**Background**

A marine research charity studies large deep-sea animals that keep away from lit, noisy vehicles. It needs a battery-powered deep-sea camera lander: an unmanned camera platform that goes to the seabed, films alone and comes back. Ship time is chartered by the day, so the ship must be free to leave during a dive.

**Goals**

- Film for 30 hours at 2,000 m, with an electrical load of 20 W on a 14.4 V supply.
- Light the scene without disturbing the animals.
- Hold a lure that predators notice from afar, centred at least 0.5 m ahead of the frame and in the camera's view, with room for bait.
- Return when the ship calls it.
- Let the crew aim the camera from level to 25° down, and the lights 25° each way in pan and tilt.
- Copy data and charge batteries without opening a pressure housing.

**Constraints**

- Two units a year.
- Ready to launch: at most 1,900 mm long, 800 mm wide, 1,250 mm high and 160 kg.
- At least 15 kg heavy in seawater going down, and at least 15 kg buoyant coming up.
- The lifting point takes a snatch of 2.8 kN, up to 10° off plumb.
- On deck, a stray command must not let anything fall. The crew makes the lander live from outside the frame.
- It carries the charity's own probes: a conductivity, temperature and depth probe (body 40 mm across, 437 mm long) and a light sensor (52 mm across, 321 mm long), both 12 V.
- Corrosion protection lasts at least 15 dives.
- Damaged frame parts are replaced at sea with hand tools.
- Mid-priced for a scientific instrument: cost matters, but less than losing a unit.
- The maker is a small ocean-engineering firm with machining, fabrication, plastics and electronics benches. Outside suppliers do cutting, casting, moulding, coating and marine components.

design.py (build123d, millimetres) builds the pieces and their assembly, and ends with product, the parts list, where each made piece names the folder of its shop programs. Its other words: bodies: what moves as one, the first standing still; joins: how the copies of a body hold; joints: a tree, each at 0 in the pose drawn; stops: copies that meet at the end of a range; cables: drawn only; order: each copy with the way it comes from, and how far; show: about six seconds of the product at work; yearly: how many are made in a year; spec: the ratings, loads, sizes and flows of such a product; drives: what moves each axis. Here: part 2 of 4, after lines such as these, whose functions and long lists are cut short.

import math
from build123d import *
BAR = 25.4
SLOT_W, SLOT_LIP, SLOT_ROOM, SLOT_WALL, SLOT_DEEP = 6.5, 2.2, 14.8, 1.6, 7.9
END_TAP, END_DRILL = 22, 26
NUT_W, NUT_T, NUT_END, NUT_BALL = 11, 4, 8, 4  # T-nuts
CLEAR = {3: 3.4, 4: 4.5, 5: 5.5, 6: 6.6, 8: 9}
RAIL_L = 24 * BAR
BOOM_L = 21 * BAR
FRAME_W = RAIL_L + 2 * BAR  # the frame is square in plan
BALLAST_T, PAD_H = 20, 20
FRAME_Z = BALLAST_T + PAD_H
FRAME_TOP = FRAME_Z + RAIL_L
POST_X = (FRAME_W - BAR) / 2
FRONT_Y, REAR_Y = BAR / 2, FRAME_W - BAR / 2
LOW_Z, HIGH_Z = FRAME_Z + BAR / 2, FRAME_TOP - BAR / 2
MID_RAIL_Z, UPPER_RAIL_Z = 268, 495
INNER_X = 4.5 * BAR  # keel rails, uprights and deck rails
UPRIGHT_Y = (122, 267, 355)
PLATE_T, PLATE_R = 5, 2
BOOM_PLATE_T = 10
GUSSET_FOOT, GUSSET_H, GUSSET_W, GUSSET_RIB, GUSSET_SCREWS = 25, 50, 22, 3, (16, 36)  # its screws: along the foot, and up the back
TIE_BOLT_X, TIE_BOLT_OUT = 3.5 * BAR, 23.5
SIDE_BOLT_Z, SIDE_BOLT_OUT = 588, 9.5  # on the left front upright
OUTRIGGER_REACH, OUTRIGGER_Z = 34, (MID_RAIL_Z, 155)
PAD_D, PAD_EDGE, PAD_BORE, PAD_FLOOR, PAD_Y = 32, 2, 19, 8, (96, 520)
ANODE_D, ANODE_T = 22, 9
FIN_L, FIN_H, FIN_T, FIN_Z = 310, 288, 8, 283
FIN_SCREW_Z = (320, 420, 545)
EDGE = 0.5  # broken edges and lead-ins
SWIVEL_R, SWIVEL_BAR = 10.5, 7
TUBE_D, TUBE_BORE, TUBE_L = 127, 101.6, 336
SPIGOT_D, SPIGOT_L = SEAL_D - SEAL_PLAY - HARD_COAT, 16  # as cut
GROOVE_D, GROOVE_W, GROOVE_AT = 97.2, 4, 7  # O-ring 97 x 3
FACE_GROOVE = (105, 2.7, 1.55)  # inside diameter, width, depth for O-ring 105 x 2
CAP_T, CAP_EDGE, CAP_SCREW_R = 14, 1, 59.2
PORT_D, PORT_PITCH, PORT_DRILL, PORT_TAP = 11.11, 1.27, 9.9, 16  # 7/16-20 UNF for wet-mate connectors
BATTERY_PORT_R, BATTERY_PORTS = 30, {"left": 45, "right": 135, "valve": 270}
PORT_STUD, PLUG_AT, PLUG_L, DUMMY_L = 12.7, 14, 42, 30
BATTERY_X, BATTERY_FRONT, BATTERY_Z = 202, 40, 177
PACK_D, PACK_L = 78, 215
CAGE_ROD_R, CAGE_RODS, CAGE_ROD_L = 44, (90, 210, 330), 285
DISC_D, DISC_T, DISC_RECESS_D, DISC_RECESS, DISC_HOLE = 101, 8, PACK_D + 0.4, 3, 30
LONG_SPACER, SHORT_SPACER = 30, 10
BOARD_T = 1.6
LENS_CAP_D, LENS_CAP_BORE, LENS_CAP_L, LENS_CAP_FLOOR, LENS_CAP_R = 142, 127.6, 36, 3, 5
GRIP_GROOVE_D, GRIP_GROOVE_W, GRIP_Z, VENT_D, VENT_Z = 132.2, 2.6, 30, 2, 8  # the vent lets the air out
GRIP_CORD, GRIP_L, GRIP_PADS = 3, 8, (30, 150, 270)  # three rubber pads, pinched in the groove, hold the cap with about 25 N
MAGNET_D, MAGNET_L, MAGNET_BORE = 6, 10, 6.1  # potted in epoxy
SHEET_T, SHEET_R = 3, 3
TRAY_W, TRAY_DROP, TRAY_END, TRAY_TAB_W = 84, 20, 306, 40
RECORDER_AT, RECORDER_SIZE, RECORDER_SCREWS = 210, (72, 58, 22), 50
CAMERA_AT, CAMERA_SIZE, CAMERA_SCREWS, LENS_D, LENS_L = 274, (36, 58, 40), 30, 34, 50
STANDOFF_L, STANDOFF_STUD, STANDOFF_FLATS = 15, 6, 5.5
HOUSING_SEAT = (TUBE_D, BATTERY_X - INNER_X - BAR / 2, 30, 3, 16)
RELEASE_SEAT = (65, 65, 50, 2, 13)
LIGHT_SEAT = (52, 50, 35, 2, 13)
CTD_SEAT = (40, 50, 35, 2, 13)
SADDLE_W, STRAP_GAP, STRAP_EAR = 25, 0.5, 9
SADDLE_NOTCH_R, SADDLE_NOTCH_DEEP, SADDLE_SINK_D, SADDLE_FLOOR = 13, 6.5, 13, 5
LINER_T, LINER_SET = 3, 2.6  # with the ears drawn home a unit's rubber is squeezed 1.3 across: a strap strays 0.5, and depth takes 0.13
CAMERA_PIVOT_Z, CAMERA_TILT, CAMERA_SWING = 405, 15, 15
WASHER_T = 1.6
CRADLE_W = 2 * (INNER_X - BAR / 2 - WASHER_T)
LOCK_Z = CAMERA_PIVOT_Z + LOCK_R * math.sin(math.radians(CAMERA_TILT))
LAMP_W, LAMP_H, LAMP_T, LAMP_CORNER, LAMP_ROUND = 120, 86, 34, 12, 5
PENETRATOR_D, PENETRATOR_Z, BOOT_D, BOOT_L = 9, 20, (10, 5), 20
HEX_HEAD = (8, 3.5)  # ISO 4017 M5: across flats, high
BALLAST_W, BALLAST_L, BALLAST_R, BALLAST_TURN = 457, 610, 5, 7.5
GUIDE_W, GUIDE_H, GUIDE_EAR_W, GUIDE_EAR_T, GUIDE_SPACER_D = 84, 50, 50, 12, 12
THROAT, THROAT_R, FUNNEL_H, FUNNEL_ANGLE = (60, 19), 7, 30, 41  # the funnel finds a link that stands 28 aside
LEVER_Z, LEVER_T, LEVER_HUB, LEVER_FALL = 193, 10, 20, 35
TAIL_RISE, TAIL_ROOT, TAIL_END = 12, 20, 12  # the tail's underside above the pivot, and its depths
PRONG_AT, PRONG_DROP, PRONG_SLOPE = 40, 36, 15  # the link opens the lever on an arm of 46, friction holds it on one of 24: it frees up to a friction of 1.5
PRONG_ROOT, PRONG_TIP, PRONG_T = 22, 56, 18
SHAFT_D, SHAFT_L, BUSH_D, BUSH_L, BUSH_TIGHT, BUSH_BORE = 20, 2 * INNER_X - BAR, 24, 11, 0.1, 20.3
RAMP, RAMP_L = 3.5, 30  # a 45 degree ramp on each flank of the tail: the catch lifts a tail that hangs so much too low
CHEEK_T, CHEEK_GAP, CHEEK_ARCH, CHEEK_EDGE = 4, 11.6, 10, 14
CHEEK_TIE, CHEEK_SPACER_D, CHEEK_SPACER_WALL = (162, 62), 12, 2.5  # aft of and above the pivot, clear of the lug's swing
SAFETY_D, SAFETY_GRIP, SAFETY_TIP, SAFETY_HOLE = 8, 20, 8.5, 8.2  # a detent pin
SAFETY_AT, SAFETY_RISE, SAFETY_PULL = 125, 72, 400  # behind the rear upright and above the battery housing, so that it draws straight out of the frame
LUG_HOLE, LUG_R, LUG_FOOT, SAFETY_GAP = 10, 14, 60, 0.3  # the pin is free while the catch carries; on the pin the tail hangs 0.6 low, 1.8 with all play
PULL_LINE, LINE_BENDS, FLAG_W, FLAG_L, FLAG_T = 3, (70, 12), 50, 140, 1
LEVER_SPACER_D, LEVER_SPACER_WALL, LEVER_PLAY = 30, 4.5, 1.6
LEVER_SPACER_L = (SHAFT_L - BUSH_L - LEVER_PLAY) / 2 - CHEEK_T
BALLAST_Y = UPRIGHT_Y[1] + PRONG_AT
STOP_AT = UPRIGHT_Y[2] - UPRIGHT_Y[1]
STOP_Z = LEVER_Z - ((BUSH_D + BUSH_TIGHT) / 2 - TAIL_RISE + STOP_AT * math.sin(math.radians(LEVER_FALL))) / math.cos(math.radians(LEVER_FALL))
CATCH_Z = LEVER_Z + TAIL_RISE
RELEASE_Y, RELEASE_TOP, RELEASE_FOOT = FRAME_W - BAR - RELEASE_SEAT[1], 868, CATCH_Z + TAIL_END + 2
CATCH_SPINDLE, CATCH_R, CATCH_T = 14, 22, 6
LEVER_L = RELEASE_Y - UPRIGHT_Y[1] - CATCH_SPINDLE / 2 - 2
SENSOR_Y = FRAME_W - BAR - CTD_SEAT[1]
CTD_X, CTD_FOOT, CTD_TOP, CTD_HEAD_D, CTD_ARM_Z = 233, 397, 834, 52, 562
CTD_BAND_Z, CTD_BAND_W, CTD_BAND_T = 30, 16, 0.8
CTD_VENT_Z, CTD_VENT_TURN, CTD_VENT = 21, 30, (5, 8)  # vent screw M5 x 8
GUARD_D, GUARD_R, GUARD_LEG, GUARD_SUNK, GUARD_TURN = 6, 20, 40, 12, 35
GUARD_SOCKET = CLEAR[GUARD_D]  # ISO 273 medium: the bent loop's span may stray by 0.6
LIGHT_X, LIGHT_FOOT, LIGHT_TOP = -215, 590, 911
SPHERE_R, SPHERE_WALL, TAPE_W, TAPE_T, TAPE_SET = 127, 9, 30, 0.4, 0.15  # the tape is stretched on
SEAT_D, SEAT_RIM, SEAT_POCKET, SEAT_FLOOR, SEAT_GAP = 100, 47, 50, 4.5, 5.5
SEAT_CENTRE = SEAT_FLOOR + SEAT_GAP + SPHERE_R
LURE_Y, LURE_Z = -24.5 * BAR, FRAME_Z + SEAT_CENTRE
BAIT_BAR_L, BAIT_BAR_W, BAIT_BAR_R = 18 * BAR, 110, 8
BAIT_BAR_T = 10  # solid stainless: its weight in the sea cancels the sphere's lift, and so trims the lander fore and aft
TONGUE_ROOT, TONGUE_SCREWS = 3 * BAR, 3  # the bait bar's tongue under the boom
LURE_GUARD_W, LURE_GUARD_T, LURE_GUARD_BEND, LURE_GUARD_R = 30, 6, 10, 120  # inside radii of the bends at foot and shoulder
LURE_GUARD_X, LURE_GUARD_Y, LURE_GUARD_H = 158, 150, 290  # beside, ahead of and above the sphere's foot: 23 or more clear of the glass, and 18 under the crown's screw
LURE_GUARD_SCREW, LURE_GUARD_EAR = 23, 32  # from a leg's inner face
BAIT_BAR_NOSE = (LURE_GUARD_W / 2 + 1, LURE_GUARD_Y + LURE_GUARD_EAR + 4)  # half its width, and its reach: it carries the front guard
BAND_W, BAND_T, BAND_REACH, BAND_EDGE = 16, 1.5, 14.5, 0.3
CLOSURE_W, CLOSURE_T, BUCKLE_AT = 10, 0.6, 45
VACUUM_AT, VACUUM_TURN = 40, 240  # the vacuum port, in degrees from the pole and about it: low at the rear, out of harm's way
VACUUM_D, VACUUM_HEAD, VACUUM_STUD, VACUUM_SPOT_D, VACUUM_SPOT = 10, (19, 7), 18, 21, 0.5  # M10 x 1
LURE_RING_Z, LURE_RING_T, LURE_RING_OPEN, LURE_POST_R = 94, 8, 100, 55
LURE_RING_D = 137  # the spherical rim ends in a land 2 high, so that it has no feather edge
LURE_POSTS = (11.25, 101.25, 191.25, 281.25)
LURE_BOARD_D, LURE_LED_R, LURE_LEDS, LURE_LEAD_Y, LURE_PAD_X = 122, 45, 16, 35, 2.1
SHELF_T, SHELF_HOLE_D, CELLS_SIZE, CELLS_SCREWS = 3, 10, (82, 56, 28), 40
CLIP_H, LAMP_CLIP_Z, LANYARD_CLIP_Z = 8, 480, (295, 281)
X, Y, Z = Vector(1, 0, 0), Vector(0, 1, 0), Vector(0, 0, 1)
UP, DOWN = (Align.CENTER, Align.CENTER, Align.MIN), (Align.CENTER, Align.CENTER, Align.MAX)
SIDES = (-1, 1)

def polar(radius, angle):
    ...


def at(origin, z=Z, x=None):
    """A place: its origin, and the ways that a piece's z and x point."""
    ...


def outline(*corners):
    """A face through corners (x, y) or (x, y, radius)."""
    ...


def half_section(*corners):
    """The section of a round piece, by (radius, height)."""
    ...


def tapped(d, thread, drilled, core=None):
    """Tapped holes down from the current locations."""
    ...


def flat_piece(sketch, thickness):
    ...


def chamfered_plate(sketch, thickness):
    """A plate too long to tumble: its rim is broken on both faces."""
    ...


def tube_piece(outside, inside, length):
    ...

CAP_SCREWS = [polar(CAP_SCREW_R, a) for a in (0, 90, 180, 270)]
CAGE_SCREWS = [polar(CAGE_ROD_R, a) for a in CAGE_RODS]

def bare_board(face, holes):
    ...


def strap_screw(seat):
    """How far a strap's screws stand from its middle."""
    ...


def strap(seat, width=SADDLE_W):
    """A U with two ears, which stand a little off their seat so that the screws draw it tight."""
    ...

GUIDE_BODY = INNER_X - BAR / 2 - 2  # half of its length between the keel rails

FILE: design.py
def guide_outline():
    end, shoulder = INNER_X + BAR / 2, THROAT[0]
    half = [(end, GUIDE_EAR_W / 2, 5), (INNER_X - BAR, GUIDE_EAR_W / 2, 15), (shoulder, GUIDE_W / 2, 15)]
    half += [(-x, y, r) for x, y, r in reversed(half)]
    return outline(*half, *[(x, -y, r) for x, y, r in reversed(half)])


def funnel_section(depth):
    """The funnel's outline, so far below the throat."""
    flare = depth * math.tan(math.radians(FUNNEL_ANGLE))
    with BuildSketch() as section:
        RectangleRounded(THROAT[0] + 2 * flare, THROAT[1] + 2 * flare, THROAT_R + flare)
    return section.sketch


def make_link_guide():
    """The funnel's mouth is z = 0. The throat keeps the link on the latched prong, and strips it off as the prong swings away."""
    with BuildPart() as guide:
        extrude(guide_outline(), amount=GUIDE_H, dir=Z)
        with Locations(*[(side * (GUIDE_BODY + BAR), 0) for side in SIDES]):
            Box(2 * BAR, GUIDE_W, GUIDE_H - GUIDE_EAR_T, align=UP, mode=Mode.SUBTRACT)
        extrude(funnel_section(0), amount=GUIDE_H, dir=Z, mode=Mode.SUBTRACT)
        loft([funnel_section(FUNNEL_H), Pos(0, 0, FUNNEL_H) * funnel_section(0)], ruled=True, mode=Mode.SUBTRACT)
        with GridLocations(2 * INNER_X, 0, 2, 1):
            Cylinder(GUIDE_SPACER_D / 2 + 0.1, GUIDE_H, align=UP, mode=Mode.SUBTRACT)
    return guide.part


LUG_FALL = Vector(SAFETY_RISE, -SAFETY_AT).normalized()  # the way in which the lug starts to move
LUG_EYE = Vector(SAFETY_AT, SAFETY_RISE) + LUG_FALL * ((LUG_HOLE - SAFETY_D) / 2 - SAFETY_GAP)


def lever_blank():
    """By (aft, up) from the pivot. The link hangs on the prong, which slopes to its tip and swings forward out of it as the tail drops.
    The safety pin goes through the lug on its back."""
    hub, sole, back = LEVER_HUB, -PRONG_DROP - PRONG_T, TAIL_RISE + TAIL_ROOT
    root, tip = (-PRONG_DROP - (aft - PRONG_AT) * math.tan(math.radians(PRONG_SLOPE)) for aft in (PRONG_ROOT, PRONG_TIP))
    on_back = lambda aft: (aft, back - (TAIL_ROOT - TAIL_END) * (aft - PRONG_AT) / (LEVER_L - PRONG_AT), 15)
    lug = [on_back(SAFETY_AT + LUG_FOOT / 2 - LUG_R), *[(SAFETY_AT + side * LUG_R, SAFETY_RISE + LUG_R, 12) for side in (1, -1)], on_back(SAFETY_AT - LUG_FOOT / 2 - LUG_R)]
    with BuildSketch() as lever:
        add(outline((-hub, back, 30), (-hub, sole, 30), (PRONG_AT, sole, 8), (PRONG_TIP, tip - 6, 3), (PRONG_TIP, tip, 2), (PRONG_ROOT, root, 5),
                    (PRONG_ROOT, TAIL_RISE, 10), (LEVER_L, TAIL_RISE), (LEVER_L, TAIL_RISE + TAIL_END, 3), *lug, (PRONG_AT, back)))
        Circle(BUSH_D / 2, mode=Mode.SUBTRACT)
        with Locations(LUG_EYE):
            Circle(LUG_HOLE / 2, mode=Mode.SUBTRACT)
    return lever.sketch


def make_drop_lever():
    """The tail has a ramp on each flank, so that the catch goes under it from either side."""
    with BuildPart() as lever:
        extrude(lever_blank(), amount=LEVER_T, dir=Z)
        for flank, inward in ((0, RAMP), (LEVER_T, -RAMP)):
            ramp = outline((TAIL_RISE, flank), (TAIL_RISE + RAMP, flank), (TAIL_RISE, flank + inward))
            extrude(Plane.YZ.offset(LEVER_L) * ramp, amount=RAMP_L, dir=-X, mode=Mode.SUBTRACT)
    return lever.part


def make_lever_bush():
    """One is pressed into the lever; the other lies on the stop bar, and the tail falls on it."""
    with BuildPart() as bush:
        Cylinder((BUSH_D + BUSH_TIGHT) / 2, BUSH_L, align=UP)
        chamfer(bush.edges().group_by(Axis.Z)[-1], EDGE)
        Cylinder(BUSH_BORE / 2, BUSH_L, align=UP, mode=Mode.SUBTRACT)
    return bush.part


def make_safety_cheek():
    """By (aft, up) from the pivot. It sits on the stop bar, arches over the link, and its fork takes the pivot shaft."""
    hub, stop, rear, top = LEVER_HUB, STOP_Z - LEVER_Z, CHEEK_TIE[0] + CHEEK_EDGE, SAFETY_RISE + CHEEK_EDGE
    with BuildSketch() as cheek:
        add(outline((-hub, -hub, 3), (hub, -hub, 8), (hub + CHEEK_ARCH, -CHEEK_ARCH, 8), (STOP_AT - hub, -CHEEK_ARCH, 10),
                    (STOP_AT - hub, stop - hub, 18), (STOP_AT + hub, stop - hub, 18), (rear, CHEEK_TIE[1] - CHEEK_EDGE, 20), (rear, top, 20),
                    (SAFETY_AT - CHEEK_EDGE, top, 20), (hub, hub, 20), (-hub, hub, 3)))
        with Locations((-hub, 0)):
            SlotCenterToCenter(2 * hub, BUSH_BORE, mode=Mode.SUBTRACT)
        with Locations((STOP_AT, stop)):
            Circle(BUSH_BORE / 2, mode=Mode.SUBTRACT)
        with Locations((SAFETY_AT, SAFETY_RISE)):
            Circle(SAFETY_HOLE / 2, mode=Mode.SUBTRACT)
        with Locations(CHEEK_TIE):
            Circle(CLEAR[6] / 2, mode=Mode.SUBTRACT)
    return flat_piece(cheek.sketch, CHEEK_T)


def make_cheek_spacer():
    """It keeps the cheeks at the safety pin's grip."""
    return tube_piece(CHEEK_SPACER_D, CHEEK_SPACER_D - 2 * CHEEK_SPACER_WALL, CHEEK_GAP)


def make_cross_shaft():
    """One is the lever's pivot, the other its stop."""
    with BuildPart() as shaft:
        Cylinder(SHAFT_D / 2, SHAFT_L, align=UP)
        chamfer(shaft.edges().filter_by(GeomType.CIRCLE), EDGE)
        with Locations(at((0, 0, 0), -Z), at((0, 0, SHAFT_L))):
            tapped(6, END_TAP, END_DRILL)
    return shaft.part


def make_lever_spacer():
    return tube_piece(LEVER_SPACER_D, LEVER_SPACER_D - 2 * LEVER_SPACER_WALL, LEVER_SPACER_L)


# ---------------------------------------------------------------- lure
LURE_SCREWS = [polar(LURE_POST_R, a) for a in LURE_POSTS]
LURE_BAND = (2 * SPHERE_R, SEAT_CENTRE, 0, BAND_T, BAND_REACH)
SEAT_H = SEAT_CENTRE - math.sqrt(SPHERE_R**2 - SEAT_RIM**2)
TONGUE_HOLES = [(0, -BOOM_L - LURE_Y + (k + 0.5) * BAR) for k in range(TONGUE_SCREWS)]
LURE_GUARD_TAPS = [(side * (LURE_GUARD_X + LURE_GUARD_SCREW), 0) for side in SIDES] + [(0, -LURE_GUARD_Y - LURE_GUARD_SCREW)]
BAIT_BAR_TAPS = [(k * strap_screw(LURE_BAND), 0) for k in (-1, 0, 1)] + LURE_GUARD_TAPS  # for the strap's ears, the seat and the guards


def bait_bar_blank():
    """A plate that carries the lure and the bait, and guards the glass from below; the sphere stands over its origin."""
    end, edge = BAIT_BAR_L / 2, BAIT_BAR_W / 2
    half = [(BAIT_BAR_NOSE[0], -BAIT_BAR_NOSE[1], BAIT_BAR_R), (BAIT_BAR_NOSE[0], -edge, 2 * BAIT_BAR_R), (end, -edge, BAIT_BAR_R), (end, edge, BAIT_BAR_R), (TONGUE_ROOT / 2, edge, 2 * BAIT_BAR_R), (BAR / 2, TONGUE_HOLES[-1][1] + BAR / 2, BAIT_BAR_R)]
    with BuildSketch() as bar:
        add(outline(*half, *[(-x, y, r) for x, y, r in reversed(half)]))
        with Locations(*TONGUE_HOLES):
            Circle(CLEAR[6] / 2, mode=Mode.SUBTRACT)
        with Locations(*BAIT_BAR_TAPS):
            Circle(3, mode=Mode.SUBTRACT)
    return bar.sketch


def make_bait_bar():
    return chamfered_plate(bait_bar_blank(), BAIT_BAR_T)


def make_lure_seat():
    with BuildPart() as seat:
        Cylinder(SEAT_D / 2, SEAT_H, align=UP)
        with Locations((0, 0, SEAT_CENTRE)):
            Sphere(SPHERE_R, mode=Mode.SUBTRACT)
        with Locations((0, 0, SEAT_FLOOR)):
            Cylinder(SEAT_POCKET / 2, SEAT_H, align=UP, mode=Mode.SUBTRACT)
        Cylinder(CLEAR[6] / 2, SEAT_FLOOR, align=UP, mode=Mode.SUBTRACT)
    return seat.part


def make_lure_strap():
    """Too limp to tumble: its long edges are broken."""
    with BuildPart() as band:
        add(strap(LURE_BAND, BAND_W))
        chamfer(band.faces().filter_by(Plane.XY).edges(), BAND_EDGE)
    return band.part


def lure_guard(corners, holes):
    """A bent bar that stands on y = 0, with screw holes up from the given points; its long edges are broken."""
    with BuildPart() as guard:
        extrude(outline(*corners), amount=LURE_GUARD_W / 2, both=True)
        chamfer(guard.faces().filter_by(Plane.XY).edges(), EDGE)
        with Locations(*[at((x, y, 0), Y) for x, y in holes]):
            Cylinder(CLEAR[6] / 2, LURE_GUARD_T, align=UP, mode=Mode.SUBTRACT)
    return guard.part


def make_side_guard():
    """It arches over the sphere from side to side."""
    x, t, h = LURE_GUARD_X, LURE_GUARD_T, LURE_GUARD_H
    outer = [(x + LURE_GUARD_EAR, 0), (x + LURE_GUARD_EAR, t), (x + t, t, LURE_GUARD_BEND), (x + t, h + t, LURE_GUARD_R + t)]
    inner = [(x, h, LURE_GUARD_R), (x, 0, LURE_GUARD_BEND + t)]
    left = [(-u, *rest) for u, *rest in [*reversed(outer), *reversed(inner)]]
    return lure_guard([*outer, *left, *inner], [(0, h), *[(side * (x + LURE_GUARD_SCREW), 0) for side in SIDES]])


def make_front_guard():
    """It runs from the side guard's crown down the sphere's front; x points forward."""
    x, t, top = LURE_GUARD_Y, LURE_GUARD_T, LURE_GUARD_H + LURE_GUARD_T
    return lure_guard([(x + LURE_GUARD_EAR, 0), (x + LURE_GUARD_EAR, t), (x + t, t, LURE_GUARD_BEND), (x + t, top + t, LURE_GUARD_R + t),
                       (-LURE_GUARD_W / 2, top + t), (-LURE_GUARD_W / 2, top), (x, top, LURE_GUARD_R), (x, 0, LURE_GUARD_BEND + t)],
                      [(0, top), (x + LURE_GUARD_SCREW, 0)])


LURE_RING_R = SPHERE_R - SPHERE_WALL - 0.1  # a bond line inside the glass


def make_lure_ring():
    """Bonded inside the glass; the sphere's centre is the origin."""
    with BuildPart() as ring:
        Sphere(LURE_RING_R)
        with Locations((0, 0, LURE_RING_Z)):
            Cylinder(LURE_RING_D / 2, LURE_RING_T, align=UP, mode=Mode.INTERSECT)
            Cylinder(LURE_RING_OPEN / 2, LURE_RING_T, align=UP, mode=Mode.SUBTRACT)
            with Locations(*LURE_SCREWS):
                Cylinder(1.5, LURE_RING_T, align=UP, mode=Mode.SUBTRACT)
    return ring.part


def make_lure_board():
    return bare_board(Face(Wire.make_circle(LURE_BOARD_D / 2)), [(x, y, 3.2) for x, y in LURE_SCREWS])


def make_lure_shelf():
    with BuildSketch() as shelf:
        Circle(LURE_BOARD_D / 2)
        with Locations(*LURE_SCREWS, *[(side * CELLS_SCREWS / 2, 0) for side in SIDES]):
            Circle(CLEAR[3] / 2, mode=Mode.SUBTRACT)
        with Locations((0, LURE_LEAD_Y)):  # for the cells' lead
            Circle(SHELF_HOLE_D / 2, mode=Mode.SUBTRACT)
    return flat_piece(shelf.sketch, SHELF_T)


# ---------------------------------------------------------------- bought parts
BUTTON_HEAD = {3: (5.7, 1.65, 2), 4: (7.6, 2.2, 2.5), 5: (9.5, 2.75, 3), 6: (10.5, 3.3, 4)}  # ISO 7380: across, high, key
THIN_NUT, VACUUM_WASHER = (16, 5), (20, 10.5, 2)  # ISO 4035 M10 x 1 and its nylon washer
CAP_HEAD = {4: (7, 4, 3), 5: (8.5, 5, 4)}  # ISO 4762
HEX_NUT = {3: (5.5, 2.4, 4), 4: (7, 3.2, 5), 5: (8, 4.7, 6.2), 6: (10, 5.2, 7), 8: (13, 6.8, 9.2)}  # across flats, hexagon, with nylon collar
WASHER = {5: (10, 5.3, 1), 6: (12, 6.4, WASHER_T), 8: (16, 8.4, WASHER_T)}  # ISO 7089
LARGE_WASHER, PENNY_WASHER, THICK_WASHER = (18, 6.4, WASHER_T), (30, 6.4, 1.5), (21, 8.4, 4)


def screw(d, length, head, high, key):
    with BuildPart() as part:
        revolve(half_section((0, -length), (0.4 * d, -length), (d / 2, 0.1 * d - length), (d / 2, 0), *head, (0, high)))
        with BuildSketch(Plane.XY.offset(high)):
            RegularPolygon(key / 2, 6, major_radius=False)
        extrude(amount=-0.6 * high, mode=Mode.SUBTRACT)
    return part.part


def make_button_screw(d, length):
    across, high, key = BUTTON_HEAD[d]
    return screw(d, length, [(across / 2, 0), (across / 2, 0.15 * high), (0.42 * across, 0.55 * high), (0.24 * across, high)], high, key)


def make_cap_screw(d, length):
    across, high, key = CAP_HEAD[d]
    return screw(d, length, [(across / 2, 0), (across / 2, 0.9 * high), (0.45 * across, high)], high, key)


def make_hexagon_bolt(d, length):
    with BuildPart() as bolt:
        with BuildSketch():
            RegularPolygon(HEX_HEAD[0] / 2, 6, major_radius=False)
        extrude(amount=HEX_HEAD[1])
        Cylinder(d / 2, length, align=DOWN)
    return bolt.part


def make_nut(d, locking=True):
    flats, high, collar = HEX_NUT[d]
    with BuildPart() as nut:
        with BuildSketch():
            RegularPolygon(flats / 2, 6, major_radius=False)
        extrude(amount=high)
        if locking:
            Cylinder(0.47 * flats, collar, align=UP)
        Cylinder(d / 2, collar, align=UP, mode=Mode.SUBTRACT)
    return nut.part


def make_thin_nut():
    with BuildPart() as nut:
        with BuildSketch():
            RegularPolygon(THIN_NUT[0] / 2, 6, major_radius=False)
            Circle(VACUUM_D / 2, mode=Mode.SUBTRACT)
        extrude(amount=THIN_NUT[1])
    return nut.part


def make_rod(d, length):
    with BuildPart() as rod:
        Cylinder(d / 2, length, align=DOWN)
    return rod.part


def make_magnet():
    with BuildPart() as magnet:
        Cylinder(MAGNET_D / 2, MAGNET_L, align=UP)
    return magnet.part


def make_t_nut(holes):
    """Its teeth bite the slot's lips at z = 0, and its sprung ball keeps it where it is put; the first hole is the origin."""
    w = NUT_W / 2
    with BuildPart() as nut:
        extrude(Plane.YZ.offset(-NUT_END) * outline((-w, 0), (-w, -3), (1 - w, -NUT_T), (w - 1, -NUT_T), (w, -3), (w, 0)), amount=2 * NUT_END + (holes - 1) * BAR, dir=X)
        with Locations(*[(k * BAR, 0) for k in range(holes)]):
            Cylinder(3, NUT_T, align=DOWN, mode=Mode.SUBTRACT)
        with Locations((NUT_BALL / 2 + EDGE - NUT_END, 0, SLOT_LIP - SLOT_DEEP + NUT_BALL / 2)):
            Sphere(NUT_BALL / 2)
    return nut.part


def make_gusset():
    """Its foot lies on z = 0 and its back on y = 0, between two ribs."""
    with BuildPart() as gusset:
        extrude(Plane.YZ * outline((0, 0), (0, GUSSET_H), (-PLATE_T, GUSSET_H), (-GUSSET_FOOT, PLATE_T), (-GUSSET_FOOT, 0)), amount=GUSSET_W / 2, both=True)
        with Locations((0, -PLATE_T, PLATE_T)):
            Box(GUSSET_W - 2 * GUSSET_RIB, GUSSET_FOOT, GUSSET_H, align=(Align.CENTER, Align.MAX, Align.MIN), mode=Mode.SUBTRACT)
        with Locations((0, -GUSSET_SCREWS[0], 0), at((0, 0, GUSSET_SCREWS[1]), -Y)):
            Cylinder(CLEAR[6] / 2, PLATE_T, align=UP, mode=Mode.SUBTRACT)
    return gusset.part


def make_cable_clip(mouth=0):
    """Its foot sits in a T-slot that runs along x; the cable crosses along y. One with a mouth lets its line go at a tug."""
    neck, lip = SLOT_W / 2, -SLOT_LIP
    with BuildPart() as clip:
        extrude(Plane.YZ * outline((-7, 3), (-7, 0), (-neck, 0), (-neck, lip), (-5, lip), (-5, lip - 2), (5, lip - 2), (5, lip), (neck, lip), (neck, 0), (7, 0), (7, 3)), amount=6, both=True)
        with Locations(at((0, 0, CLIP_H), Y)):
            Cylinder(6.5, 5)
            Cylinder(4.5, 5, mode=Mode.SUBTRACT)
        if mouth:
            with Locations((0, 0, CLIP_H)):
                Box(mouth, 5, CLIP_H, align=UP, mode=Mode.SUBTRACT)
    return clip.part


def make_o_ring(bore, cord):
    with BuildPart() as ring:
        Torus((bore + cord) / 2, cord / 2)
    return ring.part


def make_grip_pad():
    """A short length of rubber cord, lying in the lens cap's groove."""
    radius = (GRIP_GROOVE_D - GRIP_CORD) / 2
    with BuildPart() as pad:
        with BuildSketch(Plane.XZ):
            with Locations((radius, 0)):
                Circle(GRIP_CORD / 2)
        revolve(axis=Axis.Z, revolution_arc=math.degrees(GRIP_L / radius))
    return pad.part


def make_liner(seat):
    with BuildPart() as liner:
        Cylinder(seat[0] / 2 + LINER_T, SADDLE_W)
        Cylinder(seat[0] / 2, SADDLE_W, mode=Mode.SUBTRACT)
    return liner.part


SAFETY_EYE_Z, SAFETY_RING_D, SAFETY_WIRE = 8.6, 25, 1.8


def make_safety_pin():
    """A detent pin: its shoulder is z = 0, and its sprung ball stands out behind the far cheek."""
    with BuildPart() as pin:
        Cylinder(SAFETY_D / 2, 11.5, align=UP)
        Box(4, SAFETY_D, 11.5, align=UP, mode=Mode.INTERSECT)
        with Locations(at((0, 0, SAFETY_EYE_Z), X)):
            Cylinder(1.4, SAFETY_D, mode=Mode.SUBTRACT)
        Cylinder(6, 2.5, align=UP)
        Cylinder(SAFETY_D / 2, SAFETY_GRIP + SAFETY_TIP, align=DOWN)
        chamfer(pin.edges().sort_by(Axis.Z)[0], 1.2)
        with Locations((SAFETY_D / 2 - 0.85, 0, -SAFETY_GRIP - 1.5)):
            Sphere(1.5)
    return pin.part


def make_safety_ring():
    radius = (SAFETY_RING_D - SAFETY_WIRE) / 2
    with BuildPart() as ring:
        with Locations(at((0, 0, SAFETY_EYE_Z + radius), Y)):
            Torus(radius, SAFETY_WIRE / 2)
    return ring.part


LINE_START = CHEEK_GAP / 2 + CHEEK_T + SAFETY_EYE_Z + SAFETY_RING_D - SAFETY_WIRE  # the far side of the pin's ring, from the lander's middle


def make_pull_line():
    """A cord with its streamer sewn on, in the xz plane. Its eye round the pin's ring is the origin; it runs along the pin's axis
    to the outside of the frame, up through its clip, and hangs over."""
    eye, out, up = (SAFETY_WIRE + PULL_LINE) / 2, LINE_START - FRAME_W / 2 - CLIP_H, HIGH_Z - LEVER_Z - SAFETY_RISE
    wide, tight = LINE_BENDS
    with BuildPart() as line:
        with BuildLine(Plane.XZ):
            Line((-eye, 0), (out + wide, 0))
            CenterArc((out + wide, wide), wide, -90, -90)
            Line((out, wide), (out, up + CLIP_H))
            CenterArc((out - tight, up + CLIP_H), tight, 0, 180)
            Line((out - 2 * tight, up + CLIP_H), (out - 2 * tight, up - 2 * BAR))
        with BuildSketch(Plane.YZ.offset(-eye)):
            Circle(0.48 * PULL_LINE)
        sweep()
        with Locations(at((0, 0, 0), Y)):
            Torus(eye, PULL_LINE / 2)
        with Locations((out - 2 * tight, 0, up - BAR)):
            Box(FLAG_T, FLAG_W, FLAG_L, align=DOWN)
    return line.part


def make_penetrator():
    """Sold moulded onto the lamp's lead: a grooved, water-blocked body that keys in the epoxy, and a boot that takes the bending."""
    r, body = PENETRATOR_D / 2, LAMP_T - PENETRATOR_Z
    grooves = [corner for z in (2, 8) for corner in ((r, z), (r - 1, z), (r - 1, z + 3), (r, z + 3))]
    with BuildPart() as penetrator:
        revolve(half_section((0, 0), (r, 0), *grooves, (r, body), (BOOT_D[0] / 2, body), (BOOT_D[1] / 2, body + BOOT_L), (0, body + BOOT_L)))
    return penetrator.part


def make_standoff():
    with BuildPart() as post:
        with BuildSketch():
            RegularPolygon(STANDOFF_FLATS / 2, 6, major_radius=False)
        extrude(amount=STANDOFF_L)
        Cylinder(1.5, STANDOFF_STUD, align=DOWN)
        with Locations((0, 0, STANDOFF_L)):
            Cylinder(1.5, 8, align=DOWN, mode=Mode.SUBTRACT)
    return post.part


def port_fitting(body):
    """A 7/16-20 stud under a 19 mm hexagon, which seals on its own face O-ring."""
    with BuildPart() as fitting:
        with BuildSketch():
            RegularPolygon(9.5, 6, major_radius=False)
        extrude(amount=6)
        revolve(half_section((0, -PORT_STUD), (PORT_D / 2, -PORT_STUD), (PORT_D / 2, 6), *body))
    return fitting.part


def make_bulkhead_connector():
    return port_fitting([(7.75, 6), (7.75, 28), (0, 28)])


def make_relief_valve():
    return port_fitting([(8.5, 6), (8.5, 18), (7, 20), (0, 20)])


def make_plug(length):
    with BuildPart() as plug:
        revolve(half_section((7.75, 0), (11, 0), (11, 24), (7.5, 27), (5, length), (0, length), (0, 14), (7.75, 14)))
    return plug.part


def make_battery_pack():
    with BuildPart() as pack:
        Cylinder(PACK_D / 2, PACK_L, align=UP)
        fillet(pack.edges().filter_by(GeomType.CIRCLE), 1)
    return pack.part


def cased_unit(size, screws):
    """A boxed unit with tapped holes M3 in its underside."""
    with BuildPart() as unit:
        Box(*size, align=UP)
        fillet(unit.edges().filter_by(Axis.Z), 3)
        with Locations(*screws):
            Cylinder(1.5, 7, align=UP, mode=Mode.SUBTRACT)
    return unit.part


RECORDER_HOLES = [(side * RECORDER_SCREWS / 2, 0) for side in SIDES]
CAMERA_HOLES = [(0, side * CAMERA_SCREWS / 2) for side in SIDES]
CELLS_HOLES = [(side * CELLS_SCREWS / 2, 0) for side in SIDES]


def make_camera():
    """It looks along -y through a CS-mount lens."""
    with BuildPart() as camera:
        add(cased_unit(CAMERA_SIZE, CAMERA_HOLES))
        with Locations(at((0, -CAMERA_SIZE[1] / 2, TRAY_DROP), -Y)):
            Cylinder(BAR / 2, 6, align=UP)
            with Locations((0, 0, 6)):
                Cylinder(LENS_D / 2, LENS_L - 6, align=UP)
            with Locations((0, 0, LENS_L)):
                Cylinder(LENS_D / 2 - 3, 2, align=DOWN, mode=Mode.SUBTRACT)
    return camera.part


def make_desiccant():
    with BuildPart() as bag:
        Box(50, 36, 8, align=UP)
        fillet(bag.edges(), 3)
    return bag.part


def make_cable_tie():
    with BuildPart() as tie:
        Cylinder(LENS_CAP_D / 2 + 1.3, 3.6)
        with Locations(*[Rot(0, 0, a) * Pos(LENS_CAP_D / 2 + 2.5, 0) for a in (90, 130)]):  # two ties, end to end
            Box(5, 8, 6.5)
        Cylinder(LENS_CAP_D / 2, 8, mode=Mode.SUBTRACT)
    return tie.part


def make_release_body():
    """Receiver, cells and geared motor in one tube, the transducer on top."""
    r, h = RELEASE_SEAT[0] / 2, RELEASE_TOP - RELEASE_FOOT
    with BuildPart() as body:
        revolve(half_section((0, 20), (CATCH_SPINDLE / 2 + 0.05, 20), (CATCH_SPINDLE / 2 + 0.05, 0), (r, 0, 3), (r, h, 3), (10, h), (10, h + 42, 6), (0, h + 42)))
    return body.part


def make_release_catch():
    """A half-round shelf, its top on z = 0."""
    with BuildPart() as catch:
        Cylinder(CATCH_R, CATCH_T, align=DOWN)
        split(bisect_by=Plane.XZ)
        with Locations((0, 0, -CATCH_T)):
            Cylinder(CATCH_SPINDLE / 2, CATCH_T + RELEASE_FOOT - CATCH_Z + 20, align=UP)
    return catch.part


CTD_VENT_SEAT = at((*polar(CTD_SEAT[0] / 2 - 1, CTD_VENT_TURN), CTD_VENT_Z), (*polar(1, CTD_VENT_TURN), 0), Z)


def make_ctd():
    r, h, head = CTD_SEAT[0] / 2, CTD_TOP - CTD_FOOT, CTD_HEAD_D / 2
    with BuildPart() as probe:
        revolve(half_section((0, 0), (r, 0, 2), (r, h - 40), (head, h - 34), (head, h), (3, h), (3, h + 36, 2), (0, h + 36)))
        with Locations(at((0, 0, CTD_ARM_Z - CTD_FOOT), X)):  # pressure port
            Cylinder(12, 42, align=UP)
            Cylinder(7, 66, align=UP)
        with Locations(CTD_VENT_SEAT):
            Cylinder(CTD_VENT[0], 2, align=UP, mode=Mode.SUBTRACT)
            tapped(CTD_VENT[0], CTD_VENT[1] + 1, CTD_VENT[1] + 3)
        with Locations(*[(*polar(side * GUARD_R, GUARD_TURN), h) for side in SIDES]):
            Cylinder(GUARD_SOCKET / 2, GUARD_SUNK, align=DOWN, mode=Mode.SUBTRACT)
    return probe.part


def make_light_sensor():
    r, h = LIGHT_SEAT[0] / 2, LIGHT_TOP - LIGHT_FOOT
    with BuildPart() as sensor:
        revolve(half_section((0, 0), (r, 0, 3), (r, h, 4), (12, h), (12, h - 1), (0, h - 1)))
    return sensor.part


def make_eye_nut():
    """DIN 582 M8."""
    with BuildPart() as nut:
        Cone(10, 7, 9.5, align=UP)
        with Locations(at((0, 0, 22), Y)):
            Torus(14, 3.8)
        Cylinder(4, 8.5, align=UP, mode=Mode.SUBTRACT)
    return nut.part


def make_shackle_bow(bar, radius, jaw, reach):
    """It hangs from the middle of its crown, in the yz plane."""
    leg = (jaw + bar) / 2
    waist = (polar(radius, 30)[0] - leg) / (1 - math.cos(math.radians(30)))
    knee, eye = -radius - (radius + waist) / 2, 0.6 * bar - reach
    with BuildPart() as bow:
        with BuildLine(Plane.YZ):
            CenterArc((0, -radius), radius, -30, 240)
            for side in SIDES:
                CenterArc((side * (leg + waist), knee), waist, 90 + side * 90, -side * 30)
                Line((side * leg, knee), (side * leg, eye))
        with BuildSketch(Plane((0, leg, eye))):
            Circle(bar / 2 - 0.2)
        sweep()
        for side, play in zip(SIDES, (0.2, 0)):
            with Locations(at((0, side * leg, -reach), Y)):
                Cylinder(1.1 * bar, bar)
                Cylinder(bar / 2 + play, bar, mode=Mode.SUBTRACT)
    return bow.part


def make_shackle_pin(bar, radius, jaw, reach):
    with BuildPart() as pin:
        Cylinder(bar / 2, jaw + 2 * bar, align=DOWN)
        Cylinder(0.8 * bar, 0.3 * bar, align=UP)
        Box(1.3 * bar, 0.5 * bar, 1.3 * bar, align=UP)
    return pin.part


def make_swivel():
    """The line's swivel, by the middle of its upper eye."""
    with BuildPart() as swivel:
        with Locations(at((0, 0, 0), Y), at((0, 0, -48), X)):
            Torus(SWIVEL_R, SWIVEL_BAR / 2)
        revolve(half_section((0, -9), (6, -9), (9, -14), (8, -33), (5.5, -39), (0, -39)))
    return swivel.part


def make_hemisphere():
    with BuildPart() as glass:
        Sphere(SPHERE_R)
        Sphere(SPHERE_R - SPHERE_WALL, mode=Mode.SUBTRACT)
        split(bisect_by=Plane.XY)
    return glass.part


VACUUM_SEAT, VACUUM_WALL = Rot(VACUUM_AT, 0, 0) * Pos(0, 0, SPHERE_R - VACUUM_SPOT), SPHERE_WALL - VACUUM_SPOT


def make_port_hemisphere():
    """Sold drilled, with a flat ground on each side of the hole."""
    with BuildPart() as glass:
        add(make_hemisphere())
        with Locations(VACUUM_SEAT):
            Cylinder(VACUUM_D / 2 + 0.1, SPHERE_WALL, align=DOWN, mode=Mode.SUBTRACT)
            Cylinder(SPHERE_R / 4, SPHERE_WALL, align=UP, mode=Mode.SUBTRACT)
            with Locations((0, 0, -VACUUM_WALL)):
                Cylinder(VACUUM_SPOT_D / 2, SPHERE_WALL, align=DOWN, mode=Mode.SUBTRACT)
    return glass.part


def make_vacuum_port():
    """It seals on its own face O-ring; the socket turns the screw that shuts it."""
    across, high = VACUUM_HEAD
    return screw(VACUUM_D, VACUUM_STUD, [(across / 2, 0), (across / 2, high - 1), (across / 2 - 1, high)], high, 5)

def make_closure_band():
    """It runs over both poles, and steps over the tape."""
    with BuildSketch(Plane.XZ) as section:
        Circle(SPHERE_R + TAPE_T + CLOSURE_T)
        Rectangle(3 * SPHERE_R, TAPE_W + 4, mode=Mode.INTERSECT)
        Circle(SPHERE_R + CLOSURE_T)
        with PolarLocations(SPHERE_R, 1, -BUCKLE_AT):
            Rectangle(8, 12)
    with BuildSketch(Plane.XZ) as room:
        Circle(SPHERE_R + TAPE_T)
        Rectangle(3 * SPHERE_R, TAPE_W + 2, mode=Mode.INTERSECT)
        Circle(SPHERE_R)
    with BuildPart() as band:
        extrude(section.sketch, amount=CLOSURE_W / 2, both=True)
        extrude(room.sketch, amount=CLOSURE_W / 2, both=True, mode=Mode.SUBTRACT)
    return band.part


def make_seam_tape():
    with BuildPart() as tape:
        Sphere(SPHERE_R + TAPE_T)
        Sphere(SPHERE_R - TAPE_SET, mode=Mode.SUBTRACT)
        Box(3 * SPHERE_R, 3 * SPHERE_R, TAPE_W, mode=Mode.INTERSECT)
    return tape.part


def make_strap_liner():
    with BuildPart() as liner:
        Cylinder(SPHERE_R + LINER_T, BAND_W)
        Cylinder(SPHERE_R, BAND_W, mode=Mode.SUBTRACT)
        split(bisect_by=Plane.XZ, keep=Keep.BOTTOM)
    return liner.part


# ---------------------------------------------------------------- where each copy stands, and in which order
# Screws go into T-nuts and stainless with thread locker and into aluminium with conductive zinc paste, O-rings and connectors with silicone grease.
# Threads and screw seats are masked in anodising and the T-nuts' teeth bite through it, so every rail, plate, tube and cap is bonded to its anode.
places, bodies, joins, joints, stops, order = {}, {"ballast": []}, [], [], [], []
slots = {}  # each rail's T-nuts and clips, which are set in their places before the rail is fitted; a T-nut can also be rolled in later


def fit(name, place, body="frame"):
    """Adds a copy of a piece and gives its name."""
    places.setdefault(name, []).append(place)
    copy = f"{name}-{len(places[name])}"
    bodies.setdefault(body, []).append(copy)
    return copy


def put(copies, way=Z, travel=60, **more):
    """A step of assembly: copies come from that way."""
    return {"put": [copies] if isinstance(copies, str) else copies, "from": way, "travel": travel, **more}


def group(name, steps, way, travel):
    """Steps done aside, and the step that brings the result in."""
    return [{"group": name, "steps": steps}, put("@" + name, way, travel)]


def point(place, *xyz):
    return (place * Pos(*xyz)).position


def way_of(place, v):
    return point(place, *v) - place.position


def fit_rail(name, start, along, holes, way, travel=60, steps=order):
    """A length of profile from start; holes is the way of its cross holes."""
    copy = fit(name, at(start, along, holes))
    slots[copy] = []
    steps += group(copy + " with nuts", [put(copy), put(slots[copy], along, RAIL_L + 2 * BAR)], way, travel)
    return copy


def slot_screws(rail, first, out, along, count, grip, name="Screw M6x12", skip=()):
    """A row of screws into one T-nut; first lies on the rail's face, and grip is what they clamp."""
    slots[rail].append(fit(("Single", "Double", "Triple")[count - 1] + " T-nut", at(first - out * SLOT_LIP, out, along)))
    return [fit(name, at(first + along * BAR * k + out * grip, out)) for k in range(count) if k not in skip]


def washered_screws(rail, firsts, out, along, count, grip, washer, name):
    """The same through plastic, with a washer under each head; several rows. Gives the two steps."""
    washers = [fit(washer, at(first + along * BAR * k + out * grip, out)) for first in firsts for k in range(count)]
    return [put(washers, out), put([s for first in firsts for s in slot_screws(rail, first, out, along, count, grip + WASHER_T, name)], out)]


def end_screws(points, out):
    """Screws through a rail, into the tapped end of what butts against it; their washers bridge the slot."""
    for name, lift in (("Large washer", 0), ("Screw M6x45", WASHER_T)):
        order.append(put([fit(name, at(p + out * (BAR / 2 + lift), out)) for p in points], out))


def fit_tee(name, through, butting, centre, out, stem, across, count, skip=()):
    side = stem.cross(out)
    plate = fit(name, at(centre, out, side))
    screws = [s for k in range(0, across, 2) for s in slot_screws(through, centre + side * BAR * (k + 0.5 - across / 2), out, side, 2, PLATE_T)]
    screws += slot_screws(butting, centre + stem * BAR, out, stem, count, PLATE_T, skip=skip)
    order.extend([put(plate, out, 20), put(screws, out, 20)])


def strap_screws(place, seat, body="frame"):
    _, _, height, t, _ = seat
    ears = [place * at((side * strap_screw(seat), height + STRAP_GAP + t, 0), Y) for side in SIDES]
    return put([fit("Screw M6x20", ear, body) for ear in ears], way_of(place, Y), 30)


def fit_clamp(kind, seat, place, unit, body="frame"):
    """A saddle, the self-adhesive liner round a unit, and the strap that squeezes it."""
    block, liner, band = fit(kind + " saddle", place, body), fit(kind + " liner", place * Pos(0, seat[1], 0), body), fit(kind + " strap", place, body)
    joins.extend([[liner, unit, "glue"], [band, liner, "clamp"]])
    return block, liner, band


def wound(copies):
    return {"put": list(copies), "in_place": "wound"}


def fit_straps(kind, seat, bases, out, across, unit):
    """Saddles at bases, (rail, point on its face), and their straps. Gives the steps before the unit is laid in, the step that lines it, and the steps after."""
    before, liners, after = [], [], []
    for rail, base in bases:
        place = at(base, across.cross(out), across)
        block, liner, band = fit_clamp(kind, seat, place, unit)
        before += [put(block, out, 30), put(slot_screws(rail, base - across * BAR / 2, out, across, 2, SADDLE_FLOOR), out)]
        liners.append(liner)
        after += [put(band, out, seat[0]), strap_screws(place, seat)]
    return before, wound(liners), after


def fit_clip(rail, where, out, along=Z, name="Cable clip"):
    copy = fit(name, at(where, out, along))
    slots[rail].append(copy)
    joins.append([copy, rail, "clamp"])
    return where + out * CLIP_H


# Keel, link guide and uprights
low_cross = {y: fit_rail("Rail", (-RAIL_L / 2, y, LOW_Z), X, Z, Z) for y in (FRONT_Y, REAR_Y)}
keel = {side: fit_rail("Keel rail", (side * INNER_X, BAR, LOW_Z), Y, Z, Z) for side in SIDES}
for side in SIDES:
    for y, stem in ((FRONT_Y, Y), (REAR_Y, -Y)):
        fit_tee("Keel plate", low_cross[y], keel[side], Vector(side * INNER_X, y, FRAME_Z + BAR), Z, stem, 2, 2)
ears = {side: Vector(side * INNER_X, BALLAST_Y, FRAME_Z + BAR) for side in SIDES}
order += [put(fit("Link guide", Pos(0, BALLAST_Y, FRAME_Z + BAR + GUIDE_EAR_T - GUIDE_H))), put([fit("Guide spacer", Pos(p)) for p in ears.values()], Z, 20)]
for side in SIDES:  # the screws bear on the spacers, not on the plastic
    order += washered_screws(keel[side], [ears[side]], Z, Y, 1, GUIDE_EAR_T, "Large washer", "Screw M6x20")
upright = {(side, k): fit_rail(name, (side * INNER_X, y, FRAME_Z + BAR), Z, X, Z)
           for side in SIDES for k, (name, y) in enumerate(zip(("Front upright", "Middle upright", "Rear upright"), UPRIGHT_Y))}
end_screws([Vector(side * INNER_X, y, LOW_Z) for side in SIDES for y in UPRIGHT_Y], -Z)
for side in SIDES:
    heel = Vector(side * INNER_X, UPRIGHT_Y[0] - BAR / 2, FRAME_Z + BAR)
    order += [put(fit("Gusset", Pos(heel)), Z, 20), put(slot_screws(keel[side], heel - Y * GUSSET_SCREWS[0], Z, Y, 1, PLATE_T), Z),
              put(slot_screws(upright[side, 0], heel + Z * GUSSET_SCREWS[1], -Y, Z, 1, PLATE_T), -Y, 30)]

# Camera cradle: pivot bolts in the front uprights, lock bolts in the middle ones
PIVOT = Vector(0, UPRIGHT_Y[0], CAMERA_PIVOT_Z)
CRADLE = Pos(PIVOT) * Rot(CAMERA_TILT, 0, 0)
AIM, CAMERA_UP = way_of(CRADLE, -Y), way_of(CRADLE, Z)
cradle = fit("Cradle", CRADLE, "camera")
order.append(put(cradle, Z, 330))
for side in SIDES:
    out, spots = X * side, (PIVOT, Vector(0, UPRIGHT_Y[1], LOCK_Z))
    order.append(put([fit("Nylon washer", at(p + out * CRADLE_W / 2, out)) for p in spots], Y, 25))
    order.append(put([fit("Large washer", at(p + out * (INNER_X + BAR / 2), out)) for p in spots], out))
    lock_bolts = [fit("Screw M6x45", at(p + out * (INNER_X + BAR / 2 + WASHER_T), out)) for p in spots]
    order.append(put(lock_bolts, out))
    lock_washers = [fit("Washer M6", at(p + out * (CRADLE_W / 2 - SHEET_T), -out)) for p in spots]
    order.append(put(lock_washers, -out, 20))
    order.append(put([fit("Lock nut M6", at(p + out * (CRADLE_W / 2 - SHEET_T - WASHER_T), -out)) for p in spots], -out, 20))
joints.append({"name": "camera aim", "type": "hinge", "on": "frame", "moves": "camera", "at": PIVOT, "axis": X,
               "range": [-CAMERA_SWING, CAMERA_SWING], "holds_by": [lock_washers[1], cradle]})
stops += [{"joint": "camera aim", "at": end * CAMERA_SWING, "between": [cradle, lock_bolts[1]]} for end in SIDES]

# Deck rails, top rails, posts and the rest of the cube
deck = {side: fit_rail("Deck rail", (side * INNER_X, BAR, HIGH_Z), Y, Z, Z) for side in SIDES}
end_screws([Vector(side * INNER_X, y, HIGH_Z) for side in SIDES for y in UPRIGHT_Y], Z)
high_cross = {}
for y, out in ((FRONT_Y, -Y), (REAR_Y, Y)):
    high_cross[y] = fit_rail("Top rail", (-RAIL_L / 2, y, HIGH_Z), X, Y, out)
    end_screws([Vector(side * INNER_X, y, HIGH_Z) for side in SIDES], out)
for side in SIDES:
    fit_tee("Small tee plate", high_cross[FRONT_Y], deck[side], Vector(side * INNER_X, FRONT_Y, FRAME_TOP - BAR), -Z, Y, 2, 1)
post = {(side, y): fit_rail("Rail", (side * POST_X, y, FRAME_Z), Z, X, X * side) for side in SIDES for y in (FRONT_Y, REAR_Y)}
side_rail = {(side, z): fit_rail("Rail", (side * POST_X, BAR, z), Y, Z, X * side) for side in SIDES for z in (LOW_Z, HIGH_Z)}
for (side, y), leg in post.items():
    aft = Y if y == REAR_Y else -Y
    for out, inward in ((aft, X * -side), (X * side, -aft)):
        plates, screws = [], []
        for z, upward, cross in ((LOW_Z, Z, low_cross), (HIGH_Z, -Z, high_cross)):
            corner = Vector(side * POST_X, y, z) + out * BAR / 2
            plates.append(fit("Corner plate", at(corner, out, inward if inward.cross(upward).dot(out) > 0 else upward)))
            screws += slot_screws(leg, corner, out, upward, 3, PLATE_T)
            screws += slot_screws(cross[y] if out == aft else side_rail[side, z], corner + inward * BAR, out, inward, 2, PLATE_T)
        order += [put(plates, out, 20), put(screws, out, 20)]
rear_rail = {z: fit_rail("Rail", (-RAIL_L / 2, REAR_Y, z), X, Z, Y) for z in (MID_RAIL_Z, UPPER_RAIL_Z)}
INSIDE_REAR = FRAME_W - BAR
for side in SIDES:
    for name, z, across, count in (("Tee plate", MID_RAIL_Z, 4, 3), ("Small tee plate", UPPER_RAIL_Z, 2, 1)):
        fit_tee(name, post[side, REAR_Y], rear_rail[z], Vector(side * POST_X, INSIDE_REAR, z), -Y, X * -side, across, count)

for side in SIDES:
    face = side * RAIL_L / 2
    order.append(put(fit("Fin", at((face - FIN_T * (side > 0), INSIDE_REAR, FIN_Z), X, Y)), Y, 40))
    order += washered_screws(post[side, REAR_Y], [Vector(face, REAR_Y, z) for z in FIN_SCREW_Z], X * -side, Z, 1, FIN_T, "Large washer", "Screw M6x16")
for z in OUTRIGGER_Z:
    root = Vector(POST_X, FRAME_W, z)
    order += [put(fit("Outrigger", at(root, Y, X)), Y, 20), put(slot_screws(post[1, REAR_Y], root, Y, Z, 1, PLATE_T), Y, 20),
              put(fit("Screw M6x16", at(root + X * OUTRIGGER_REACH, -Y)), -Y, 20),
              put(fit("Lock nut M6", at(root + X * OUTRIGGER_REACH + Y * PLATE_T, Y)), Y, 20)]
for side in SIDES:
    spots = [Vector(side * INNER_X, y, FRAME_Z) for y in PAD_Y]
    order += [put([fit("Pad", at(p, -Z)) for p in spots], -Z, 20), *washered_screws(keel[side], spots, -Z, Y, 1, PAD_FLOOR, "Large washer", "Screw M6x16")]
order.append(put(fit("Anode", at((0, 0, HIGH_Z), -Y)), -Y, 20))  # 17 Ah: at 25 mA for the stainless it lasts twenty dives
order.append(put(slot_screws(high_cross[FRONT_Y], Vector(0, 0, HIGH_Z), -Y, X, 1, ANODE_T, "Screw M6x16"), -Y, 20))
for rail, root, out, along, proud, name in ((high_cross[FRONT_Y], Vector(TIE_BOLT_X, 0, HIGH_Z), -Y, X, TIE_BOLT_OUT, "Screw M6x30"),
                                            (upright[-1, 0], Vector(-INNER_X - BAR / 2, UPRIGHT_Y[0], SIDE_BOLT_Z), -X, Z, SIDE_BOLT_OUT, "Screw M6x16")):
    order += group("tie-off bolt on " + rail, [put(slot_screws(rail, root, out, along, 1, proud, name)), put(fit("Nut M6", at(root + out * WASHER_T, out)), -out, 20),
                                               put(fit("Washer M6", at(root, out)), -out, 20)], out, 20)

# Acoustic release, CTD probe and light sensor, on the rear rails
release = fit("Release body", Pos(0, RELEASE_Y, RELEASE_FOOT))
catch = fit("Release catch", Pos(0, RELEASE_Y, CATCH_Z), "catch")
ctd = fit("CTD probe", Pos(CTD_X, SENSOR_Y, CTD_FOOT))
light_sensor = fit("Light sensor", Pos(LIGHT_X, SENSOR_Y, LIGHT_FOOT))
rear_rail[HIGH_Z] = high_cross[REAR_Y]
for kind, seat, x, heights, unit in (("Release", RELEASE_SEAT, 0, (MID_RAIL_Z, UPPER_RAIL_Z), [release, catch]),
                                     ("CTD", CTD_SEAT, CTD_X, (UPPER_RAIL_Z, HIGH_Z), [ctd]),
                                     ("Light sensor", LIGHT_SEAT, LIGHT_X, (HIGH_Z,), [light_sensor])):
    before, lining, after = fit_straps(kind, seat, [(rear_rail[z], Vector(x, INSIDE_REAR, z)) for z in heights], -Y, X, unit[0])
    order += [*before, {"group": kind + " unit", "steps": [put(unit), lining]}, {"put": [f"@{kind} unit"], "path": [-Y * 40, Z * 480]}, *after]
guard = fit("Guard loop", Pos(CTD_X, SENSOR_Y, CTD_TOP - GUARD_SUNK) * Rot(0, 0, GUARD_TURN))
joins.append([guard, ctd, "glue"])  # gap-filling marine epoxy, on bare legs
band = fit("Band clip", Pos(CTD_X, SENSOR_Y, CTD_FOOT + CTD_BAND_Z))
joins.append([band, ctd, "clamp"])
VENT = Pos(CTD_X, SENSOR_Y, CTD_FOOT) * CTD_VENT_SEAT
order += [put(guard), put(band, -Z), put(fit("Vent screw", VENT), way_of(VENT, Z), 12)]

boom = fit_rail("Boom", (0, 0, LOW_Z), -Y, Z, -Y)
fit_tee("Tee plate", low_cross[FRONT_Y], boom, Vector(0, FRONT_Y, FRAME_Z + BAR), Z, -Y, 4, 3, skip=(1,))
BOOM_ROOT = Vector(0, FRONT_Y, FRAME_Z)
rows = [(low_cross[FRONT_Y], X * BAR * k, X, 2) for k in (-1.5, 0.5)] + [(boom, -Y * BAR, -Y, 3)] + [(keel[side], X * side * INNER_X + Y * BAR, Y, 2) for side in SIDES]
order += [put(fit("Boom plate", at(BOOM_ROOT, -Z, X)), -Z, 20),
          put([s for rail, first, along, count in rows for s in slot_screws(rail, BOOM_ROOT + first, -Z, along, count, BOOM_PLATE_T, "Screw M6x16")], -Z, 20)]
LURE_BASE = Vector(0, LURE_Y, FRAME_Z)
order += [put(fit("Bait bar", Pos(LURE_BASE - Z * BAIT_BAR_T)), -Z, 20),
          put(slot_screws(boom, LURE_BASE + Vector(TONGUE_HOLES[0]), -Z, Y, TONGUE_SCREWS, BAIT_BAR_T, "Screw M6x16"), -Z, 20)]

# The lever's stop bar with the safety pin's cheeks, and the ballast.
# For each later dive the lander is lowered over a new link, and the lever is lifted until its tail meets the release, and pinned.
# The catch then turns under the tail's ramp and lifts the lever off the pin, with no hand near it.
LEVER_AT, STOP_BAR_AT = Vector(0, UPRIGHT_Y[1], LEVER_Z), Vector(0, UPRIGHT_Y[2], STOP_Z)
on_shaft = lambda name, centre, length, body="frame": fit(name, at(centre - X * length / 2, X, Y), body)
spacers = lambda centre: [put(fit("Lever spacer", at(centre + X * side * SHAFT_L / 2, X * -side)), X * side, 110) for side in SIDES]
stop_bush = on_shaft("Lever bush", STOP_BAR_AT, BUSH_L)
cheeks = [on_shaft("Safety cheek", LEVER_AT + X * side * (CHEEK_GAP + CHEEK_T) / 2, CHEEK_T) for side in SIDES]
TIE_AT, CHEEK_FACE = LEVER_AT + Vector(0, *CHEEK_TIE), CHEEK_GAP / 2 + CHEEK_T
order += group("stop bar", [put(on_shaft("Cross shaft", STOP_BAR_AT, SHAFT_L)), put(stop_bush, X, 110),
                            *[put(cheek, X * side, 110) for cheek, side in zip(cheeks, SIDES)], put(on_shaft("Cheek spacer", TIE_AT, CHEEK_GAP), Y, 30),
                            put(fit("Screw M6x30", at(TIE_AT - X * CHEEK_FACE, -X)), -X, 35), put(fit("Lock nut M6", at(TIE_AT + X * CHEEK_FACE, X)), X, 20),
                            *spacers(STOP_BAR_AT)], -Y, 500)
for side in SIDES:
    end_screws([STOP_BAR_AT + X * side * INNER_X], X * side)
BALLAST = Pos(0, BALLAST_Y, 0) * Rot(0, 0, BALLAST_TURN)
ballast, link = fit("Ballast", BALLAST, "ballast"), fit("Ballast link", BALLAST * Pos(0, 0, BALLAST_T), "ballast")
joins.append([link, ballast, "weld"])  # MIG, a 6 mm fillet round each foot
order += group("ballast", [put(ballast), put(link)], -Z, 200)

# Drop lever on its shaft: its prong goes into the link, its tail onto the release's catch. The safety pin stays in its lug until the lander swings out.
lever, bush = on_shaft("Drop lever", LEVER_AT, LEVER_T, "lever"), on_shaft("Lever bush", LEVER_AT, BUSH_L, "lever")
joins.append([bush, lever, "press"])
order += group("lever", [put(lever), put(bush, -X, 20), put(on_shaft("Cross shaft", LEVER_AT, SHAFT_L), X, SHAFT_L), *spacers(LEVER_AT)], -Y, 600)
for side in SIDES:
    end_screws([LEVER_AT + X * side * INNER_X], X * side)
SAFETY = at(LEVER_AT + Vector(-CHEEK_FACE, SAFETY_AT, SAFETY_RISE), -X, Y)
safety_pin = [fit(name, SAFETY, "safety pin") for name in ("Safety pin", "Safety pin ring")]
order.append(put(safety_pin, -X, SAFETY_PULL))
# The pin's red line leads out of the left side, and its flag hangs from a clip under the float. A tug frees it from the clip,
# and a pull from the side draws pin and line clear away, with no hand in the frame
fit_clip(side_rail[-1, HIGH_Z], Vector(-FRAME_W / 2, SAFETY.position.Y, HIGH_Z), -X, Y, "Line clip")
pull_line = fit("Pull line", Pos(LEVER_AT + Vector(-LINE_START, SAFETY_AT, SAFETY_RISE)), "safety pin")
joins.append([pull_line, safety_pin[1], "tie"])


def fit_cap(name, place, body):
    """An end cap with its two O-rings. Gives its steps."""
    inward = way_of(place, -Z)
    return [put(fit(name, place, body)), put(fit("Face O-ring", place * Pos(0, 0, FACE_GROOVE[2] - 1), body), inward, 30),
            {"put": [fit("Radial O-ring", place * Pos(0, 0, -GROOVE_AT - GROOVE_W / 2), body)], "in_place": "opened"}]


def cap_screws(place, thickness, name, body):
    return put([fit(name, place * Pos(x, y, thickness), body) for x, y in CAP_SCREWS], way_of(place, Z))


def fit_ports(cap, radius, angles, body):
    """Connectors, relief valve and anode on a rear cap. Gives its steps, and each connector's seat by its use."""
    seats, out = {use: cap * Pos(*polar(radius, a), CAP_T) for use, a in angles.items()}, way_of(cap, Z)
    steps = [put([fit({"valve": "Relief valve", "data": "Data connector"}.get(use, "Bulkhead connector"), seat, body) for use, seat in seats.items()], out, 20),
             put(fit("Anode", cap * Pos(0, 0, CAP_T), body), out, 40), put(fit("Screw M6x16", cap * Pos(0, 0, CAP_T + ANODE_T), body), out, 40)]
    del seats["valve"]
    return steps, seats


def fit_plugs(seats, body, spare=None):
    plugs = [fit({spare: "Dummy plug", "data": "Data dummy plug"}.get(use, "Cable plug"), seat * Pos(0, 0, PLUG_AT), body) for use, seat in seats.items()]
    return put(plugs, way_of([*seats.values()][0], Z), 20)


# Battery housings: z of a housing runs forward from the tube's rear end, y is up
FUSE_BOARD_Z = SPIGOT_L + LONG_SPACER
DISC_Z = FUSE_BOARD_Z + BOARD_T + SHORT_SPACER
PACK_Z = DISC_Z + DISC_T - DISC_RECESS
CAGE_END_Z = PACK_Z + PACK_L + DISC_T - DISC_RECESS
fuse_board, battery_ports = {}, {}
for side in SIDES:
    housing = Pos(side * BATTERY_X, BATTERY_FRONT + CAP_T + TUBE_L, BATTERY_Z) * Rot(90, 0, 0)
    rear, front = housing * Rot(0, 180, 0), housing * Pos(0, 0, TUBE_L)
    ports, battery_ports[side] = fit_ports(rear, BATTERY_PORT_R, BATTERY_PORTS, "frame")
    fuse_board[side] = housing * Pos(0, 0, FUSE_BOARD_Z + BOARD_T) * Rot(0, 180, 0)
    on_rods = lambda name, z: put([fit(name, housing * Pos(x, y, z)) for x, y in CAGE_SCREWS], -Y, CAGE_ROD_L)
    cage = fit_cap("Battery cap", rear, "frame") + ports + [
        on_rods("Cage rod", SPIGOT_L - 10 + CAGE_ROD_L), on_rods("Long spacer", SPIGOT_L),
        put(fit("Fuse board", fuse_board[side]), -Y, CAGE_ROD_L), on_rods("Short spacer", FUSE_BOARD_Z + BOARD_T),
        put(fit("Cage disc", housing * Pos(0, 0, DISC_Z)), -Y, CAGE_ROD_L), put(fit("Battery pack", housing * Pos(0, 0, PACK_Z)), -Y, CAGE_ROD_L),
        put(fit("Cage disc", housing * Pos(0, 0, CAGE_END_Z) * Rot(0, 180, 0)), -Y), on_rods("Lock nut M4", CAGE_END_Z)]
    lid = fit_cap("Blind cap", front, "frame") + [put(bag := fit("Desiccant", front * at((0, 0, -SPIGOT_L), -Z, X)), Y)]
    joins.append([bag, lid[0]["put"][0], "glue"])
    tube = fit("Housing tube", housing)
    steps = [put(tube), *group(f"cage {side}", cage, Y, TUBE_L), cap_screws(rear, CAP_T, "Screw M4x25", "frame"),
             *group(f"lid {side}", lid, -Y, 40), cap_screws(front, CAP_T, "Screw M4x25", "frame")]
    bases = [(upright[side, k], Vector(side * (INNER_X + BAR / 2), UPRIGHT_Y[k], BATTERY_Z)) for k in (0, 2)]
    before, lining, after = fit_straps("Housing", HOUSING_SEAT, bases, X * side, Z, tube)
    order += before + group(f"battery {side}", [*steps, lining], X * side, 220) + after
    order.append(fit_plugs(battery_ports[side], "frame", "left" if side < 0 else None))  # the spare port takes a charger
